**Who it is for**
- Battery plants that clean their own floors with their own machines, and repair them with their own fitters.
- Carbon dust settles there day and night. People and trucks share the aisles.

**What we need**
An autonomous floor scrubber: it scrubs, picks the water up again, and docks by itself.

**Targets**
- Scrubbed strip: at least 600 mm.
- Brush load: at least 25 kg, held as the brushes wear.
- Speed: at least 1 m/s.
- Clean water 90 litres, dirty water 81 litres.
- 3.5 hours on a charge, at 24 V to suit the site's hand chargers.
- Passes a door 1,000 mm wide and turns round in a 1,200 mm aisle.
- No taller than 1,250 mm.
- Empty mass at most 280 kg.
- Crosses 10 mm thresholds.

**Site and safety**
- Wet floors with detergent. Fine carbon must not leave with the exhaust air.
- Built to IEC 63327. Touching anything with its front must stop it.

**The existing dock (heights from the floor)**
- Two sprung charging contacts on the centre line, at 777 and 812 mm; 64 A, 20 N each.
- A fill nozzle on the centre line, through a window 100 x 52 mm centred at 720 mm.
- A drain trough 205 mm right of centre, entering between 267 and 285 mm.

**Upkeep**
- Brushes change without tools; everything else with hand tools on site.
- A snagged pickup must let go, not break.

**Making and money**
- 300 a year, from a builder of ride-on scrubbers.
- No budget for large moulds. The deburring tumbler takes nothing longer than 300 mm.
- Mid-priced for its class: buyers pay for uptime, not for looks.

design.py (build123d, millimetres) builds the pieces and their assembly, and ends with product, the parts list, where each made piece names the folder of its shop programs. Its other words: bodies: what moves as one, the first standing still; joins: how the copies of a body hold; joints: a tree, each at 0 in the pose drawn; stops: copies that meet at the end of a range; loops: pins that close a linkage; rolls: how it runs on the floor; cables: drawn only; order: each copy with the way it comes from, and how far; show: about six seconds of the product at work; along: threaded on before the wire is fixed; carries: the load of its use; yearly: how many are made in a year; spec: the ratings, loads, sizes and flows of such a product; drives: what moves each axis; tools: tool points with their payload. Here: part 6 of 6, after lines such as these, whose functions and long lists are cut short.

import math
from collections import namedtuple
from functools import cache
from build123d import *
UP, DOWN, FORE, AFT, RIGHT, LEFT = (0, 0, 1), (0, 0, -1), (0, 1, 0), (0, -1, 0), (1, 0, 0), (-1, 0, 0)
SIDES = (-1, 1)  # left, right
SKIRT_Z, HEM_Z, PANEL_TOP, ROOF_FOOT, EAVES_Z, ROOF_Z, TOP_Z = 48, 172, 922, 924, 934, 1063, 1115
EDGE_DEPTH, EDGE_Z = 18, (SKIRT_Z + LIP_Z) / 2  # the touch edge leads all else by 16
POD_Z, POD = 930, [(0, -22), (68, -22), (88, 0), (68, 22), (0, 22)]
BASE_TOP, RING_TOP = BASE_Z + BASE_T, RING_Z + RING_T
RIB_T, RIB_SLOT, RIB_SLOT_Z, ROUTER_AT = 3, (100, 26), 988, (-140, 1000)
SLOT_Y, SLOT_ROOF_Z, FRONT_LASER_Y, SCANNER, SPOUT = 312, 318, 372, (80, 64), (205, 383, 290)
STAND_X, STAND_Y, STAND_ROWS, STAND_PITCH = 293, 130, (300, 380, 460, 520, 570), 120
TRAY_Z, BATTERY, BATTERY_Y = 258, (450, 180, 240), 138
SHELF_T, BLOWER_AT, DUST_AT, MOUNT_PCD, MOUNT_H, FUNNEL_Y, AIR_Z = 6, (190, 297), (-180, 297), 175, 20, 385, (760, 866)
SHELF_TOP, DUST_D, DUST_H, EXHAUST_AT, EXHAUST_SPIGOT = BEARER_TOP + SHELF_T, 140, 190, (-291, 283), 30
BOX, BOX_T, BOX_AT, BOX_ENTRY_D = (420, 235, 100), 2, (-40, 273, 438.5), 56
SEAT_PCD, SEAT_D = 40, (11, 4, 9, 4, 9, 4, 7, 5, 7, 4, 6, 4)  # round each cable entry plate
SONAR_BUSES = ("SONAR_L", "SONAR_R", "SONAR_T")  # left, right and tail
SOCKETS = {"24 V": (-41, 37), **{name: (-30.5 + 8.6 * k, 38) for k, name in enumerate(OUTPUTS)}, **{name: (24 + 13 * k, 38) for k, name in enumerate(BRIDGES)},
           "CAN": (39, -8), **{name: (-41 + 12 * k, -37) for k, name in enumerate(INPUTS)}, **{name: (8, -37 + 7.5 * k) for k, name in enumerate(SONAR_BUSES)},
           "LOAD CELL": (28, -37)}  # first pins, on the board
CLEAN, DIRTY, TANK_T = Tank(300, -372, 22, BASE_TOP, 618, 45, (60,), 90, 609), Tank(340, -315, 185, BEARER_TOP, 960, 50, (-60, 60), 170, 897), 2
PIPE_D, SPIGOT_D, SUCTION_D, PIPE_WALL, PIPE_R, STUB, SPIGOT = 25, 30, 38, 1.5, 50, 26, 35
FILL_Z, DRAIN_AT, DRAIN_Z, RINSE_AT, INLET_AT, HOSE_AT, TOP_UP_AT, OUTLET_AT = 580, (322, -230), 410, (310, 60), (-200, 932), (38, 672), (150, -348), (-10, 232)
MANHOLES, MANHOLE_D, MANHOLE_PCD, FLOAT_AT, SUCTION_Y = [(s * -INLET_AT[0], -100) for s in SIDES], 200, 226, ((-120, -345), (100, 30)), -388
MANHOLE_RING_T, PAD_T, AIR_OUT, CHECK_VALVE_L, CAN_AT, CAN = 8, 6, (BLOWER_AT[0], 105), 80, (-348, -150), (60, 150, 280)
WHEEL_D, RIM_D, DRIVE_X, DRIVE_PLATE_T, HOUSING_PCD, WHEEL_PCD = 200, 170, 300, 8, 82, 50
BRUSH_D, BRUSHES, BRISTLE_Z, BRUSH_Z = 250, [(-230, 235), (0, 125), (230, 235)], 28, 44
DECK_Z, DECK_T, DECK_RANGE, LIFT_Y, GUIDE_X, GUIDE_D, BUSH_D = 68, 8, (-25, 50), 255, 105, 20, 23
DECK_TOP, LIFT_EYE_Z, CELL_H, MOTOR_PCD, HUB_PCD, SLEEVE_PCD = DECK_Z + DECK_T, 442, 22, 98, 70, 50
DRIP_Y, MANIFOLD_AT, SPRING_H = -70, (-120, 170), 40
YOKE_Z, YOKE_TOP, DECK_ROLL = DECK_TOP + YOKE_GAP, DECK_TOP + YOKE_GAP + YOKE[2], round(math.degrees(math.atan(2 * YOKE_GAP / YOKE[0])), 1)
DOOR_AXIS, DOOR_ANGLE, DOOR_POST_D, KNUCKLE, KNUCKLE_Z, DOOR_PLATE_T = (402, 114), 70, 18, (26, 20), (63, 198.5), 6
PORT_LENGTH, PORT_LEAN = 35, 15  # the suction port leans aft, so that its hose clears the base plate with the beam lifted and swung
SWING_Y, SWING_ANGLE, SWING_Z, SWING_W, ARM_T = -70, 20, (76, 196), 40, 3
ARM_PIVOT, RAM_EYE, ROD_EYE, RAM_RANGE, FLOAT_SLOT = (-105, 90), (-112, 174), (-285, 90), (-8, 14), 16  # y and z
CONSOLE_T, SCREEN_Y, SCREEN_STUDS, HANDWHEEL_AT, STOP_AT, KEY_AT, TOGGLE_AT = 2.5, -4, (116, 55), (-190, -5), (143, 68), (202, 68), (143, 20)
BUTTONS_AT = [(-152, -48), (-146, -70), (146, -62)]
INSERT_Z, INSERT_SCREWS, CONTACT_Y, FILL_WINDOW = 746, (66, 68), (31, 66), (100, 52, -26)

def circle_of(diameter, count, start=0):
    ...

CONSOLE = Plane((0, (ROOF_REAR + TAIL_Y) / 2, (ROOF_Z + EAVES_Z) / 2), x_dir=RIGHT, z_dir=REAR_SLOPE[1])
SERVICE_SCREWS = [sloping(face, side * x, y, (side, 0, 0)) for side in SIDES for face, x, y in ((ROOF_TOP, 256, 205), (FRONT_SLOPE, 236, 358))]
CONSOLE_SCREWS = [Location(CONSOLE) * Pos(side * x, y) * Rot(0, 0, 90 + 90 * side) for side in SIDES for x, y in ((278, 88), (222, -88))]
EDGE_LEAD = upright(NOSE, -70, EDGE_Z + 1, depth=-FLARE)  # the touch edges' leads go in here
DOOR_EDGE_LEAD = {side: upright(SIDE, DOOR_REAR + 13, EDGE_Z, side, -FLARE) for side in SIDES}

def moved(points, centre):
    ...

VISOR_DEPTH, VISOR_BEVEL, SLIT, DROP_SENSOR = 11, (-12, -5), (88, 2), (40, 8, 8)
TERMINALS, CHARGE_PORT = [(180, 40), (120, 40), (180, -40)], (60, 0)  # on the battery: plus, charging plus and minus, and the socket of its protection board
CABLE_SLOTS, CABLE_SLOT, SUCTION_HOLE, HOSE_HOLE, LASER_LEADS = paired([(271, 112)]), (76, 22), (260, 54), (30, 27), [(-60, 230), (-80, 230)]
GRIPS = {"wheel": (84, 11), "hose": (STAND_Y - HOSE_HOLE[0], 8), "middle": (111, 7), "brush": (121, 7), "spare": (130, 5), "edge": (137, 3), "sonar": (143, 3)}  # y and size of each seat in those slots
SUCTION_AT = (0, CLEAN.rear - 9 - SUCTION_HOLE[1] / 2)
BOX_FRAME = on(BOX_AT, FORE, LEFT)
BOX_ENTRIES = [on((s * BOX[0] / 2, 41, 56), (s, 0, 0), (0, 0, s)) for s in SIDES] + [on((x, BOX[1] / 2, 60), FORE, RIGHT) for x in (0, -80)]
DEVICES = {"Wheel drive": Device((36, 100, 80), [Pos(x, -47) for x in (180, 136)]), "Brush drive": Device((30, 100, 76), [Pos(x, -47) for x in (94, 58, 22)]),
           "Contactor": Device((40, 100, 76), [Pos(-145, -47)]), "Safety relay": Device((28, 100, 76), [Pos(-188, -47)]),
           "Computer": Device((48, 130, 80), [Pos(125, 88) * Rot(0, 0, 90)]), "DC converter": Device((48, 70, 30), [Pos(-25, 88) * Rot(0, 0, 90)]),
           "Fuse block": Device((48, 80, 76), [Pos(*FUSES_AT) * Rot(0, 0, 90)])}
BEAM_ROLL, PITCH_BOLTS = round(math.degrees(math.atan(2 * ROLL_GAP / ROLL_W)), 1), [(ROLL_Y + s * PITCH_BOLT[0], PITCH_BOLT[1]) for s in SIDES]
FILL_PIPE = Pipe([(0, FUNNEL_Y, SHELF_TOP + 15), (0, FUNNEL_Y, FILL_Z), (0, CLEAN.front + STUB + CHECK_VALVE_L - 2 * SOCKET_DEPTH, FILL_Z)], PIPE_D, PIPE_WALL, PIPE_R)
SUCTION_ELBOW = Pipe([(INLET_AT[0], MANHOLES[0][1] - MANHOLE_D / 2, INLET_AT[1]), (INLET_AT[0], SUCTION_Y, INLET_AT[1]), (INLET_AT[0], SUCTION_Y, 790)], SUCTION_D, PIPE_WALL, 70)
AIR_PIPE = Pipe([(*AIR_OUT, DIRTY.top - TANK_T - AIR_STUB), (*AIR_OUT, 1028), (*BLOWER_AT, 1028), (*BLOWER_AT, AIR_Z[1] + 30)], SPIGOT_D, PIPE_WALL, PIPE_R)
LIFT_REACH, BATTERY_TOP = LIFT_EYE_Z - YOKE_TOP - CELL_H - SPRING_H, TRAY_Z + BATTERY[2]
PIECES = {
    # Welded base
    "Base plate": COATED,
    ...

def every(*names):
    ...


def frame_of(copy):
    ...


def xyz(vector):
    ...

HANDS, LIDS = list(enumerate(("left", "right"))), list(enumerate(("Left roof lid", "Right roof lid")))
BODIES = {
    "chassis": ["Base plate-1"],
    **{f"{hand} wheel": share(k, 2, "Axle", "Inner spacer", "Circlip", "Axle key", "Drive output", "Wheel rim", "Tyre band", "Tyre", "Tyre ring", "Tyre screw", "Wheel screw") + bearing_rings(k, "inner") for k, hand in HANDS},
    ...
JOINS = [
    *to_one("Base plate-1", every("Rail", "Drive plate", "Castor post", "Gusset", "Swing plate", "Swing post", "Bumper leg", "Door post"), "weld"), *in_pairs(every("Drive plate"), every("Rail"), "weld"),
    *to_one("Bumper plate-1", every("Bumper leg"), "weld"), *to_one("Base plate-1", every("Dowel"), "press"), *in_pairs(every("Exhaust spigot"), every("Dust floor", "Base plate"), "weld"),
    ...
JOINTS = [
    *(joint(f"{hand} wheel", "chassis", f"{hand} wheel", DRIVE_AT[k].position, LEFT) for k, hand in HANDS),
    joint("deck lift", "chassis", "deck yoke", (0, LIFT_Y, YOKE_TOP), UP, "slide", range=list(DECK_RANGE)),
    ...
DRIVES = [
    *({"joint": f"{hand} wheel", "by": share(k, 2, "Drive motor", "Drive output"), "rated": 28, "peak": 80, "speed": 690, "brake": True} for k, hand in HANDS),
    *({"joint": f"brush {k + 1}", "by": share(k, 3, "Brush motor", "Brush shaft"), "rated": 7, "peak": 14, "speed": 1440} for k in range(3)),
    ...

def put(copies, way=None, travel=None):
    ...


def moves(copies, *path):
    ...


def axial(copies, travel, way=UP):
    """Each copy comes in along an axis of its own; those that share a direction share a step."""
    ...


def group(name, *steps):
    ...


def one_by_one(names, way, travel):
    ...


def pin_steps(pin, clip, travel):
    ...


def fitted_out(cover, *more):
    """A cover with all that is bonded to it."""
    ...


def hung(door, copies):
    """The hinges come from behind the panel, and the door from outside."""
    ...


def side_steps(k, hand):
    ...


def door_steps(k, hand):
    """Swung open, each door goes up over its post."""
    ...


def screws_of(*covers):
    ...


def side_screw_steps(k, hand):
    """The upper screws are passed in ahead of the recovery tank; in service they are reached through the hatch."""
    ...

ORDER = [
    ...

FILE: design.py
    *moves(every("Shelf"), (0, 0, 25), (0, 260, 0)), *one_by_one(("Shelf screw", "Shelf grommet", "Blower mount"), UP, 40),
    *group("funnel", put(every("Funnel")), put(every("Funnel ring"), DOWN, 20), put(every("Funnel gasket"), FORE, 20)), *put(["@funnel"], UP, 40),
    *group("blower", put(every("Blower")), axial(["Hose end-3", "Hose end-4"], 40)), *moves(["@blower"], (0, 0, 3), (0, 260, 0)), *put(every("Blower screw"), UP, 20),
    *group("dust module", put(every("Dust floor")), one_by_one(("Dust collar", "Dust shell", "Dust flange"), UP, 200), put(["Exhaust spigot-1"], DOWN, 20), put(["Hose spigot-3"], RIGHT, 40), put(["Hose end-5"], RIGHT, 40),
           one_by_one(("Dust cartridge", "Dust gasket", "Dust lid", "Dust lid screw"), UP, 200)),
    *moves(["@dust module"], (0, 0, EXHAUST_SPIGOT + 2), (0, 260, 0)), *put(every("Dust foot screw", "Funnel screw"), UP, 20),
    {"put": every("Exhaust hose"), "in_place": "threaded"}, {"put": every("Exhaust clamp"), "in_place": "opened"},
    # Electronics
    *group("electronics", put(every("Electronics box")), put(every("Standoff"), AFT, 20), put(every("Box nut"), AFT, 110), axial(every("Grommet"), 20), put(every(*DEVICES), FORE, 120),
           one_by_one(("Device screw", "IO board", "Board screw"), FORE, 120)),
    *put(["@electronics"], FORE, 200), *put(every("Box screw"), FORE, 200),
    *group("box lid", put(every("Box lid")), axial(every("Fan nut"), 12), put(every("Box fan", "Box vent"), FORE, 40), put(every("Fan screw", "Vent screw"), FORE, 50),
           one_by_one(("Fuse cover", "Fuse cover screw"), FORE, 40)),
    *put(["@box lid"], FORE, 200), *put(every("Box lid screw"), FORE, 200),
    # Squeegee
    *axial(every("Buffer"), 40, DOWN),
    *group("swing arm", put(every("Swing block")), axial(every("Swing bush"), 30),
           group("rocker", put(every("Mount plate")), one_by_one(("Roll lug", "Roll block"), UP, 40), axial(["Long pin-3"], 60), axial(["Pin clip-5"], 30, RIGHT)),
           group("arm", put(every("Squeegee arm")), axial(every("Arm bush"), 10), put(["@rocker"], AFT, 70), axial(every("Pitch washer"), 10), axial(every("Pitch screw", "Pitch nut"), 70)),
           put(["@arm"], DOWN, 60), pin_steps("Long pin-1", "Pin clip-3", 60),
           put(every("Ram case", "Ram rod"), UP, 140), pin_steps("Short pin-2", "Pin clip-2", 60), pin_steps("Long pin-2", "Pin clip-4", 60)),
    *put(["@swing arm"], DOWN, 220), *one_by_one(("Swing washer", "Swing screw"), DOWN, 90),
    *group("beam", put(every("Beam top")), put(every("Front wall", "Rear wall"), DOWN, 50), put(every("Suction port", "Tab pin"), UP, 20),
           axial(["Port cuff-1"], 40),
           put(every("Front blade", "Rear blade"), DOWN, 70), put(every("Front strap", "Rear strap"), DOWN, 70), put(every("Tip block"), DOWN, 70),
           axial(every("Front strap screw", "Rear strap screw", "Tip screw"), 30), one_by_one(("Support tab", "Roller sleeve", "Guard roller", "Roller washer", "Roller screw"), UP, 70),
           put(every("Knob washer")[2:], UP, 70), put(every("Squeegee knob")[2:], UP, 70), put(every("Support stem", "Support fork", "Support wheel"), DOWN, 90), put(every("Support nut"), UP, 60)),
    *put(["@beam"], AFT, 300), *put(every("Knob washer")[:2], UP, 30), *put(every("Squeegee knob")[:2], UP, 30),
    # Covers
    *put(every("Roof rib"), UP, 160), *axial(every("Clinch nut", "Router nut", "Rib edging"), 25), *put(every("Rib screw"), UP, 160), *put(every("Laser bracket"), UP, 80), *put(every("Bracket screw"), FORE, 100),
    *put(every("Top laser"), UP, 80), *put(every("Laser screw"), DOWN, 30), *one_by_one(("Router", "Router screw"), FORE, 60),
    *fitted_out("Front surround", axial(every("Front lens")[:1], 20), axial(every("Front lens")[1:], 20, DOWN), put(every("Front visor"), FORE, 30), axial(["Drop sensor-1"], 20)),
    *put(["@Front surround"], FORE, 250),
    *moves(screws_of("Front surround")[::2], (0, 0, -110), (0, 120, 0)), *(step for s, copy in zip(SIDES, screws_of("Front surround")[1::2]) for step in moves([copy], (0, 0, -35), (0, -80, 0), (s * 120, 0, 0))),
    *group("dock panel", put(every("Dark panel")), put(every("Dock insert"), FORE, 20), put(every("Contact bar"), FORE, 20), put(every("Insert screw", "Contact screw", "Lug sleeve", "Fill flap"), AFT, 130),
           one_by_one(("Cable lug", "Lug screw"), AFT, 130)),
    *axial(every("Panel washer"), 20), *put(["@dock panel"], FORE, 150), *axial(every("Panel screw")[len(CONSOLE_SCREWS):], 40),
    *group("camera", put(every("Camera pod")), put(every("Depth camera"), AFT, 80), put(every("Camera window"), FORE, 20)), *put(["@camera"], UP, 160), *put(every("Pod screw"), UP, 160),
    *fitted_out("Rear panel", put(every("Left rear lens", "Right rear lens", "Hose clip") + ["Drop sensor-2"], AFT, 60), put(every("Rear visor"), AFT, 40)), *put(["@Rear panel"], AFT, 250),
    *put(screws_of("Rear panel")[::2], UP, 220), *moves(screws_of("Rear panel")[1::2], (0, 0, -60), (0, -200, 0)),
    *(step for k, hand in HANDS for step in door_steps(k, hand) + side_steps(k, hand)),
    *fitted_out("Bumper", put(every("Touch edge"), FORE, 20)), *put(["@Bumper"], FORE, 100),
    *put(screws_of("Bumper"), DOWN, 200), *(step for k, hand in HANDS for step in side_screw_steps(k, hand)),
    *put(every("Rear hatch"), AFT, 80), *put(every("Cover screw")[len(SERVICE_SCREWS):], AFT, 40),
    {"put": every("Drain hose"), "in_place": "threaded"}, {"put": every("Hose clamp"), "in_place": "opened"}, *moves(every("Hose cuff", "Tap plug"), (0, -50, 0)),
    *fitted_out("Roof", *(hung(lid, every(lid)) for _, lid in LIDS), axial(every("Lid handle", "Filler neck"), 60), axial(["Hose end-6"], 40)), *put(["@Roof"], UP, 200),
    *moves(screws_of("Roof")[:2], (0, -130, 0)), *moves(screws_of("Roof")[2:], (0, 180, 0), (0, 0, 80)),
    *group("service cover", put(every("Service cover")), put(every("Roof camera"), DOWN, 40), put(every("Roof window"), UP, 20)), *put(["@service cover"], UP, 180),
    *axial(every("Cover screw")[:len(SERVICE_SCREWS)], 30), *put(every("Laser cap"), UP, 30),
    *group("console", put(every("Console")), put(every("Screen case", "Screen glass", "Stop button", "Key switch", "Push button", "Mode switch"), CONSOLE.z_dir, 50),
           put(every("Encoder", "Encoder shaft"), -CONSOLE.z_dir, 50), axial(every("Screen nut", "Switch nut", "Button nut"), 45), one_by_one(("Handwheel", "Handwheel screw", "Wheel cap"), CONSOLE.z_dir, 50)),
    *put(["@console"], CONSOLE.z_dir, 80), *put(every("Panel screw")[:len(CONSOLE_SCREWS)] + every("Filler cap"), CONSOLE.z_dir, 50),
    *put(every("Brush block", "Brush ring", "Bristles"), DOWN, 60)]


# ======================================================================== Cables and hoses
def run(d, finish, *route):
    """Straight legs between the points, with bends of 3.3 diameters. A point is (x, y, z), or (x, y, z, body) off the chassis."""
    points, bodies = [Vector(*tuple(p)[:3]) for p in route], [(*p, "chassis")[3] for p in route]
    ways = [(b - a).normalized() for a, b in zip(points, points[1:])]
    through = [[bodies[0], xyz(points[0]), xyz(ways[0])]]
    for point, body, before, after in zip(points[1:], bodies[1:], ways, ways[1:]):
        reach = max(2, 3.3 * d * math.tan(math.radians(before.get_angle(after)) / 2))
        through += [[body, xyz(point - before * reach), xyz(before)], [body, xyz(point + after * reach), xyz(after)]]
    return {"d": d, "finish": finish, "through": [*through, [bodies[-1], xyz(points[-1]), xyz(ways[-1])]]}


def lead(d, *route):
    return run(d, "black rubber", *route)


def hose(d, *route):
    return run(d, "dark grey rubber", *route)


def tail(copy, point, way=DOWN, length=16):
    """The last leg, into a point of a copy."""
    return [frame_of(copy).from_local_coords(Vector(point) + Vector(way) * reach) for reach in (length, 0)]


def socket(source, y, along=0):
    """How a lead leaves a device in the box, or one of the board's sockets."""
    if source in SOCKETS:
        plug = frame_of("IO board-1").from_local_coords(Vector(SOCKETS[source]) + Vector(2, 0, 8))
        return [plug, Vector(plug.X, y, plug.Z)]
    x, _, z = frame_of(source).origin
    return [Vector(x + along, y, z + 48 if z < BOX_AT[2] else z - 22)]


def from_box(source, entry, seat, along=0):
    """Along the box's middle lane and out through an entry plate, in which each lead has its own seat."""
    frame = Plane(BOX_FRAME * BOX_ENTRIES[entry])
    mouth = frame.from_local_coords(circle_of(SEAT_PCD, len(SEAT_D))[seat])
    start = socket(source, mouth.Y, along)
    if entry >= 2:
        lane = LANE_Z - 14 + seat
        return [*start, *[(start[-1].X, mouth.Y, lane)] * (source not in SOCKETS), (mouth.X, mouth.Y, lane), mouth]
    return [*start, (start[-1].X, mouth.Y, mouth.Z), mouth + frame.z_dir * 45]

def down_slot(side, seat, z):
    x, y = CABLE_SLOTS[side > 0][0], GRIPS[seat][0]
    return [(x, y, 200 + y * 0.8), (x, y, z)]


def riser(source, entry, seat, z, along=0):
    *inside, mouth = from_box(source, entry, seat, along)
    return [*inside, (mouth.X, mouth.Y, z)]


def aft(side, seat):
    """Through the slots of both roof ribs, under the strip between the lids."""
    x, z = side * (5 + 7 * (seat // 2)), RIB_SLOT_Z - 5 + 10 * (seat % 2)
    return [(x, 200, z), (x, -335, z)]


def over_tank(source, entry, seat, along=0):
    way = aft(SIDES[entry - 2], seat)
    return [*riser(source, entry, seat, way[0][2], along), *way]


def from_battery(start, seat, z):
    """From the battery's top, over the box and up through the shelf."""
    rx, ry, _ = riser("Computer-1", TOP_RIGHT, seat, z)[-1]
    return [start, (*start[:2], 590), (rx, ry, 590), (rx, ry, z)]


def to_lug(start, seat, k):
    z = INSERT_Z + CONTACT_Y[k]
    return [*from_battery(start, seat, z), *tail(f"Cable lug-{k + 1}", (-28, 0, -4.5), LEFT, 55)]


def to_charge_socket(end, z):
    x, y, row = frame_of("Charge socket-1").from_local_coords((40, z, 16))
    return [(x, y, row), (x, 235, row), (230, 235, 580), (*end[:2], 580), end]


def to_scanner(source, seat, k):
    (x, z), y = LASER_LEADS[k], 342 + 10 * k
    return lead(4, *from_box(source, LEFT_END, seat, -8), (-260, 310, 400), (-260, 292, 280), (x, 292, 280), (x, 292, z), (x, y, z), (-SCANNER[0] / 2, y, z))


def jumper(d, first, second, y, along=(0, 0), z=0):
    a, b = (socket(source, y, shift) for source, shift in zip((first, second), along))
    return lead(d, *a, (a[-1].X, y, LANE_Z + z), (b[-1].X, y, LANE_Z + z), *b[::-1])


def door_leads(k, hand):
    """Both come on to the door near its hinge. The sonar bus runs round the door, and back past the wheel to the side panel."""
    side, cheek, nose = (f"Sonar-{3 + 3 * k + n}" for n in range(3))
    s, on_door, end = SIDES[k], lambda *points: [(*p, f"{hand} door") for p in points], lambda copy, y: tail(copy, (0, y, -17))
    return [lead(3, *from_box(SONAR_BUSES[k], k ^ 1, (2, 9)[k]), *down_slot(s, "sonar", 160), (s * 325, 180, 160), (s * 372, 135, 160), *on_door((s * 380, 165, 140), *end(side, 14))),
            lead(3, *on_door(*end(side, 0)[::-1], (s * 387, 268, 130), *end(cheek, 10))), lead(3, *on_door(*end(cheek, -10)[::-1], *end(nose, -10))),
            lead(3, *on_door(*end(side, -14)[::-1], (s * 380, 155, 130)), (s * 375, 105, 180), (s * 404, 70, 180), (s * 404, -70, 170), (s * 387, -100, 162), *end(f"Sonar-{k + 1}", 0)),
            lead(3, *from_box("Safety relay-1", k ^ 1, 11, -6), *down_slot(s, "edge", 160), (s * 365, 125, 140), *on_door((s * 358, DOOR_EDGE_LEAD[s].position.Y, EDGE_Z), DOOR_EDGE_LEAD[s].position))]


def on_console(copy, depth, x, y):
    """A short lead from a switch to the screen's board."""
    return lead(3, *tail(copy, (0, 0, -depth), length=12)[::-1], *tail("Screen case-1", (x, y, -30)))


LANE_Z, SLACK_Y = BOX_AT[2] + 41, CLEAN.rear - 33
RIGHT_END, LEFT_END, TOP_LEFT, TOP_RIGHT = range(4)
WET_X, WET_Y, DECK = -STAND_X - 25, STAND_Y - HOSE_HOLE[0], "deck"
DRIPS, BARB_Z = moved(BRUSHES, (0, DRIP_Y)), DECK_TOP + 22
CHARGE_PLUS, PORT_AT = tuple(frame_of("Charge fuse-1").from_local_coords((0, 0, 26))), lambda along: (CHARGE_PORT[0] + along, BATTERY_Y, BATTERY_TOP + 14)
# Rails: 25.6 V (29.2 V at the end of a charge) from the battery, through the 150 A fuse on its terminal (25 mm2), to the fuse block; the key switches the battery's protection board on.
#   Standing, from the fuse block: safety relay, safety scanner and fan (3 A), converter (10 A). 12 V, 10 A, from the converter to the computer, and on to the router, top laser and screen;
#   5 V over USB to the cameras.
#   Switched, through the pre-charged contactor and back to the fuse block: wheel drives (40 A each, 6 mm2), blower (40 A, 4 mm2), brush drives (20 A each, 2.5 mm2), I/O board (10 A).
#   The dock charges at 64 A through the contact bars, or a hand charger through the socket behind the right hatch (16 mm2, 80 A fuse on the charging terminal). The protection board
#   keeps both dead until the computer reports docking or the socket's pilot contact, which has a lead of its own to the battery, closes.
# Wheel motors (21 A, 63 A peak, 4 mm2), their brakes and encoders: one hybrid cable each, from the wheel drives. Brush motors (10 A, 20 A peak) and their Hall sensors:
#   one cable each, from the brush drives. Blower (23 A, own drive): an enable lead from the I/O board, which drops it when the recovery float trips.
# Both actuators (2 A), pump, dosing pump, solution valve, drain valve and lamps: outputs of the I/O board. Floats, load cell, sonar buses and drop sensors: its inputs.
# Lasers, cameras and screen: the computer, which commands drives, battery and I/O board over CAN. Buttons, toggle and handwheel: the screen's board.
# The stop button with the brake release's switch in series, the three touch edges and the safety scanner's protective field open the safety relay. It takes the torque off both wheel drives and drops the contactor,
#   whose mirror contact it watches: all motors stop, the brakes close and both valves shut. The scanner holds the robot to 0.1 m/s near anything in its path, from which it stops within the edges' 12 mm.
# But for the battery's, the chargers' and the wheel drives' supplies, each lead is drawn as one sheath with all its cores
CABLES = [
    run(9, "red rubber", *from_box("Fuse block-1", RIGHT_END, 2, 8), (215, 300, 590), *tail("Main fuse-1", (0, 0, 26), UP, 52)),
    lead(9, *from_box("Fuse block-1", RIGHT_END, 4, 18), (225, 300, 570), *tail("Battery-1", (*TERMINALS[2], BATTERY[2] + 14), UP, 58)),
    run(8, "red rubber", *to_lug(CHARGE_PLUS, 2, 1)), lead(8, *to_lug(PORT_AT(12), 4, 0)), run(8, "red rubber", *to_charge_socket(CHARGE_PLUS, 5)), lead(8, *to_charge_socket(PORT_AT(28), -5)),
    lead(3, *tail("Charge socket-1", (40, 0, 25), RIGHT, 82)[::-1], (CHARGE_PORT[0], 252, STAND_ROWS[3]), *tail("Battery-1", (*CHARGE_PORT, BATTERY[2] + 14), UP, 23)),
    lead(3, *from_battery(PORT_AT(-10), 10, aft(1, 10)[0][2]), *aft(1, 10), (KEY_AT[0], -335, 985), *tail("Key switch-1", (0, 0, -30))),
    lead(3, *from_box("Computer-1", RIGHT_END, 1, 45), (205, 300, 540), (150, 225, 555), *tail("Battery-1", (CHARGE_PORT[0] - 24, 0, BATTERY[2] + 14), UP, 43)),
    *(run(9, "red rubber", *socket("Fuse block-1", y, -5), *socket("Contactor-1", y)) for y in (290, 345)), lead(3, *socket("Fuse block-1", 330, 30), *socket("Safety relay-1", 330, -8)),
    *(jumper(5.5, "Fuse block-1", drive, 285 + 14 * k + 7 * core, (-20, 8), -8) for k, drive in enumerate(every("Wheel drive")) for core in (0, 1)),
    *(jumper(7, "Fuse block-1", drive, 316 + 9 * k, (-20, 6), -8) for k, drive in enumerate(every("Brush drive"))),
    jumper(4, "Fuse block-1", "DC converter-1", 296, (-32, 20), 6), jumper(4, "DC converter-1", "Computer-1", 290, (-20, 50), 4), jumper(4, "Fuse block-1", "24 V", 308, (0, 0), -10),
    lead(3, *from_box("Fuse block-1", LEFT_END, 4, -12)[:2], *tail("Box fan-1", (0, 0, 3), length=16)),
    jumper(3, "Safety relay-1", "Contactor-1", 336, (6, 12), -20), *(jumper(3, "Safety relay-1", drive, 342 + 4 * k, (0, 0), 4) for k, drive in enumerate(every("Wheel drive"))),
    jumper(3, "Computer-1", "CAN", 304, (30, 0), -6), jumper(3, "Computer-1", "Wheel drive-1", 348, (20, 0)), jumper(3, "Wheel drive-1", "Wheel drive-2", 338, (-6, 0), -20),
    *(jumper(3, a, b, 346, (6, -6), -20) for a, b in zip(every("Wheel drive", "Brush drive")[1:], every("Brush drive"))),
    *(lead(11, *from_box(f"Wheel drive-{k + 1}", k ^ 1, 0, 6), *down_slot(SIDES[k], "wheel", 172), *tail(f"Drive motor-{k + 1}", (42, 0, -143), RIGHT, 44)) for k, _ in HANDS),
    *(lead(7, *from_box(f"Brush drive-{2 * k + 1}", k ^ 1, 6, -4), *down_slot(SIDES[k], "brush", 146),
           *((*p, DECK) for p in ((SIDES[k] * 215, GRIPS["brush"][0], 146), *tail(f"Brush motor-{2 * k + 1}", (0, -47, 70), AFT, 23)))) for k, _ in HANDS),
    lead(7, *from_box("Brush drive-2", LEFT_END, 8, -4), *down_slot(-1, "middle", 160), (-170, 70, 146, DECK), *((*p, DECK) for p in tail("Brush motor-2", (0, -47, 70), AFT, 60))),
    lead(5, *from_box("RAM", RIGHT_END, 7), *down_slot(1, "hose", 192), (200, -60, 186), (110, -110, 186), (105, -180, 168), *((*p, "ram case") for p in tail("Ram case-1", (17, 0, -60), RIGHT, 30))),
    lead(4, *from_box("LOAD CELL", RIGHT_END, 3), *down_slot(1, "middle", 165), *((*p, "deck yoke") for p in ((120, 150, 140), *tail("Load cell-1", (16, 0, CELL_H / 2), RIGHT, 40)))),
    lead(5, *from_box("DECK", RIGHT_END, 10), (200, LIFT_Y, 400), (17, LIFT_Y, 400)),
    lead(4, *from_box("DRAIN", RIGHT_END, 5), (300, 285, 448), (322, 215, 448), (322, STAND_Y + 38, 448)),
    *(lead(4, *from_box(name, LEFT_END, seat), (-283, 262, via), (-315, 222, z), (-315, STAND_Y + y, z))
      for name, seat, via, y, z in (("VALVE", 1, 400, 42, STAND_ROWS[0]), ("PUMP", 3, 420, 52, STAND_ROWS[1]), ("DOSING", 9, 530, 42, STAND_ROWS[4]))),
    to_scanner("Computer-1", 5, 0), to_scanner("Safety relay-1", 7, 1),
    lead(3, *from_box("Safety relay-1", LEFT_END, 10, 6), *down_slot(-1, "spare", 195), (-160, 170, 195), (-160, 300, 195), (EDGE_LEAD.position.X, 325, 195), (EDGE_LEAD.position.X, 425, 150),
         (EDGE_LEAD.position.X, 425, EDGE_LEAD.position.Z), EDGE_LEAD.position),
    *(cable for k, hand in HANDS for cable in door_leads(k, hand)),
    lead(10, *riser("Fuse block-1", TOP_RIGHT, 0, 712, 25), (BLOWER_AT[0] - 50, BLOWER_AT[1], 712)), lead(3, *riser("BLOWER", TOP_RIGHT, 1, 695), (BLOWER_AT[0] - 50, BLOWER_AT[1], 695)),
    lead(4, *riser("Computer-1", TOP_LEFT, 1, 985, 10), *tail("Top laser-1", (0, 0, 0), length=36)), lead(4, *riser("Computer-1", TOP_LEFT, 3, 985, 0), *tail("Roof camera-1", (0, 0, -28), length=50)),
    lead(4, *riser("Computer-1", TOP_LEFT, 9, 985, 35), (ROUTER_AT[0], 200, 1042), *tail("Router-1", (-22, 0, 13), LEFT, 20)),
    lead(4, *riser("Computer-1", TOP_RIGHT, 3, POD_Z, -10), *tail("Depth camera-1", (0, 0, -21), length=40)),
    lead(3, *riser("DROP_F", TOP_RIGHT, 5, 884), *tail("Drop sensor-1", (0, 0, -DROP_SENSOR[2]), length=15)),
    lead(3, *over_tank("DROP_R", TOP_LEFT, 5), (-60, -375, 885), *tail("Drop sensor-2", (0, -4, -4), AFT, 30)),
    lead(3, *riser("LAMPS", TOP_LEFT, 7, 913), *tail("Lamp-1", (10, 8, -7), length=70)), lead(3, *tail("Lamp-1", (-10, 8, -7), length=60)[::-1], *tail("Lamp-2", (10, 8, -7), length=60)),
    lead(3, *tail("Lamp-2", (-10, 8, -7), length=40)[::-1], (200, 345, 925), (60, 300, 983), *aft(1, 0), (165, -380, 860), *tail("Lamp-4", (15, 0, -7), length=40)),
    lead(3, *tail("Lamp-4", (-15, 0, -7))[::-1], *tail("Lamp-3", (-15, 0, -7))),
    lead(3, *over_tank("SONAR_T", TOP_RIGHT, 11), (184, -405, 860), *tail("Sonar-10", (0, 14, -17), length=50)), lead(3, *tail("Sonar-10", (0, 4, -17))[::-1], *tail("Sonar-9", (0, 4, -17))),
    lead(3, *over_tank("CLEAN", TOP_LEFT, 11), (-85, -345, 800), (-85, -345, 720), *tail("Clean float-1", (0, 0, 20), UP, 30)),
    lead(3, *over_tank("DIRTY", TOP_RIGHT, 7)[:-1], (aft(1, 7)[0][0], FLOAT_AT[1][1], aft(1, 7)[0][2]), *tail("Recovery float-1", (0, 0, 20), UP, 20)),
    lead(6, *over_tank("Computer-1", TOP_LEFT, 10, 55), *tail("Screen case-1", (-40, 0, -30), length=35)),
    lead(4, *over_tank("Safety relay-1", TOP_RIGHT, 9, 0), (STOP_AT[0], -335, 985), *tail("Stop button-1", (0, 0, -30))),
    lead(3, *socket("Safety relay-1", 318, 10), *from_box("Safety relay-1", RIGHT_END, 8, 10)[1:], (245, 285, 546), (250, 220, 546), (STAND_X + 12, 220, 546),
         *tail("Release base-1", (-30, -12, 12), AFT, 12)),
    # The Bowden cable pulls the right brake's release, and its second length the left one's
    lead(5, *tail("Release base-1", (-45, 0, 14), LEFT, 45)[::-1], (268, 40, 530), (268, 40, 360), *down_slot(1, "spare", 188), (200, 60, 188), *tail("Drive motor-2", (28, 0, -180), RIGHT, 60)),
    lead(5, *(frame_of(motor).from_local_coords((0, 10 * s, -DRIVE_PLATE_T - 190)) for s, motor in zip(SIDES, every("Drive motor")))),
    on_console("Mode switch-1", 16, 95, 20), on_console("Encoder-1", 35, -95, 0),
    *(on_console(copy, 16, math.copysign(95, x), y + 40) for copy, (x, y) in zip(every("Push button"), BUTTONS_AT)),
    # Each hose is drawn from cuff to cuff, or from port to port
    # Air: squeegee to recovery tank, tank to blower, blower to dust module. The suction hose lies in an S behind the clean tank, which pays out as the squeegee swings and drops
    hose(44, SUCTION_ELBOW.points[-1], (INLET_AT[0], SUCTION_Y, 770), (INLET_AT[0], SLACK_Y, 580), (70, SLACK_Y, 510), (*SUCTION_AT, 260), (*SUCTION_AT, BASE_TOP),
         *((*p, "squeegee") for p in tail("Suction port-1", (0, 0, PORT_LENGTH), UP, 25))),
    hose(36, AIR_PIPE.points[-1], (*BLOWER_AT, AIR_Z[1])),
    hose(36, (BLOWER_AT[0] - 105, BLOWER_AT[1], AIR_Z[0]), (DUST_AT[0] + DUST_D / 2 + 30, DUST_AT[1], AIR_Z[0])),
    # Water: filler to clean tank; tank, strainer, pump, valve and manifold to each brush; detergent into the strainer
    hose(36, *tail("Filler neck-1", (0, 0, -40), length=50)[::-1], (*TOP_UP_AT, 720), (*TOP_UP_AT, CLEAN.top + SPIGOT)),
    hose(8, (-CLEAN.x - 43, *OUTLET_AT), (-376, *OUTLET_AT), (-340, 10, 525), (WET_X, WET_Y, 525), (WET_X, WET_Y, STAND_ROWS[2] + 34)),
    hose(8, (WET_X, WET_Y, STAND_ROWS[2] - 34), (WET_X, WET_Y, STAND_ROWS[1] + 37)), hose(8, (WET_X, WET_Y, STAND_ROWS[1] - 37), (WET_X, WET_Y, STAND_ROWS[0] + 30)),
    hose(8, (WET_X, WET_Y, STAND_ROWS[0] - 30), (WET_X, WET_Y, BASE_TOP + HOSE_HOLE[1]), (CABLE_SLOTS[0][0], WET_Y, BASE_TOP + HOSE_HOLE[1]), (CABLE_SLOTS[0][0], WET_Y, 135), (-190, 85, 135, DECK),
         (MANIFOLD_AT[0] - 7, MANIFOLD_AT[1], 135, DECK), (MANIFOLD_AT[0] - 7, MANIFOLD_AT[1], BARB_Z, DECK)),
    *(hose(6, *((*p, DECK) for p in ((MANIFOLD_AT[0] + x, MANIFOLD_AT[1], BARB_Z), (MANIFOLD_AT[0] + x, MANIFOLD_AT[1], 122), *via, (*drip, 122), (*drip, DECK_TOP + 18))))
      for x, via, drip in zip((-21, 7, 21), ([], [(-70, 75, 122)], [(0, 200, 122)]), DRIPS)),
    hose(5, *tail("Detergent can-1", (0, 48, CAN[2] + 15), UP, 110)[::-1], (WET_X, STAND_Y + 30, 622), (WET_X, STAND_Y + 30, STAND_ROWS[4] + 30)),
    hose(5, (WET_X, STAND_Y + 30, STAND_ROWS[4] - 30), (WET_X, STAND_Y + 30, STAND_ROWS[2] + 22))]

product = {
    "name": "Driverless scrubber-dryer",
    "yearly": 300,
    "pieces": {name: piece if "bought" in piece else {"folder": name.lower().replace(" ", "_"), **piece} for name, piece in PIECES.items()},
    "bodies": BODIES,
    "joins": JOINS,
    "joints": JOINTS,
    "loops": [{"between": ["ram rod", "squeegee arm"], "at": [0, *ROD_EYE], "axis": list(LEFT)}],
    "stops": [{"joint": "squeegee swing", "at": s * SWING_ANGLE, "between": ["Squeegee arm-1", buffer]} for s, buffer in zip(SIDES, every("Buffer"))]
             + [{"joint": name, "at": s * angle, "between": every(*pieces)} for s in SIDES
                for name, angle, pieces in (("deck roll", DECK_ROLL, ("Deck plate", "Deck yoke")), ("squeegee roll", BEAM_ROLL, ("Mount plate", "Roll block")))]
             + [{"joint": f"{hand} door", "at": angle, "between": pair} for k, hand in HANDS
                for angle, pair in ((0, [f"Door bar-{k + 1}", "Bumper plate-1"]), (DOOR_ANGLE, [f"Stop tab-{k + 1}", f"Dowel-{k + 1}"]))],
    "rolls": {"along": list(FORE), "wheels": [[f"{hand} wheel", f"Tyre-{k + 1}"] for k, hand in HANDS]
              + [[copy.lower().replace("-", " "), copy] for copy in every("Castor wheel")]},
    "drives": DRIVES,
    "tools": [{"on": f"{name} tank floor-1", "at": [0, (tank.rear + tank.front) / 2, (tank.floor + tank.level) / 2], "payload_kg": litres}
              for name, tank, litres in (("Clean", CLEAN, 90), ("Recovery", DIRTY, 81))],
    "cables": CABLES,
    "order": ORDER,
    "show": [{"move": {"deck lift": DECK_RANGE[1], "squeegee lift": RAM_RANGE[1]}, "seconds": 1},
             {"move": {"deck lift": 0, "squeegee lift": 0}, "seconds": 1},
             {"move": {"roll": 500, "brush 1": -1440, "brush 2": 1440, "brush 3": 1440, "squeegee swing": 15}, "seconds": 2, "steady": True},
             {"move": {"roll": 1000, "brush 1": -2880, "brush 2": 2880, "brush 3": 2880, "squeegee swing": -15}, "seconds": 2, "steady": True},
             {"move": {"deck lift": DECK_RANGE[1], "squeegee lift": RAM_RANGE[1], "squeegee swing": 0}, "seconds": 1}],
    "carries": [{"on": ["Clean tank floor-1"], "newtons": 880}, {"on": ["Recovery tank floor-1"], "newtons": 800}],  # 90 and 81 litres
    "spec": {"size": [965, 895, TOP_Z], "grams": 240000, "volts": 24, "watts": 1100, "run_hours": 3.5,
             "flows": [{"of": "water", "bar": 0, "in": xyz(Vector(FILL_PIPE.points[0]) - Vector(0, 0, 5)), "out": [*TOP_UP_AT, CLEAN.top + SPIGOT - 5], "bore": 20},
                       {"of": "water", "bar": 0, "in": xyz(Vector(SUCTION_ELBOW.points[-1]) + Vector(0, 0, 5)), "out": [*SPOUT[:2], SPOUT[2] + 5],
                        "open": {"drain valve": 90}, "shut": {"drain valve": 0}, "bore": 20}]}}
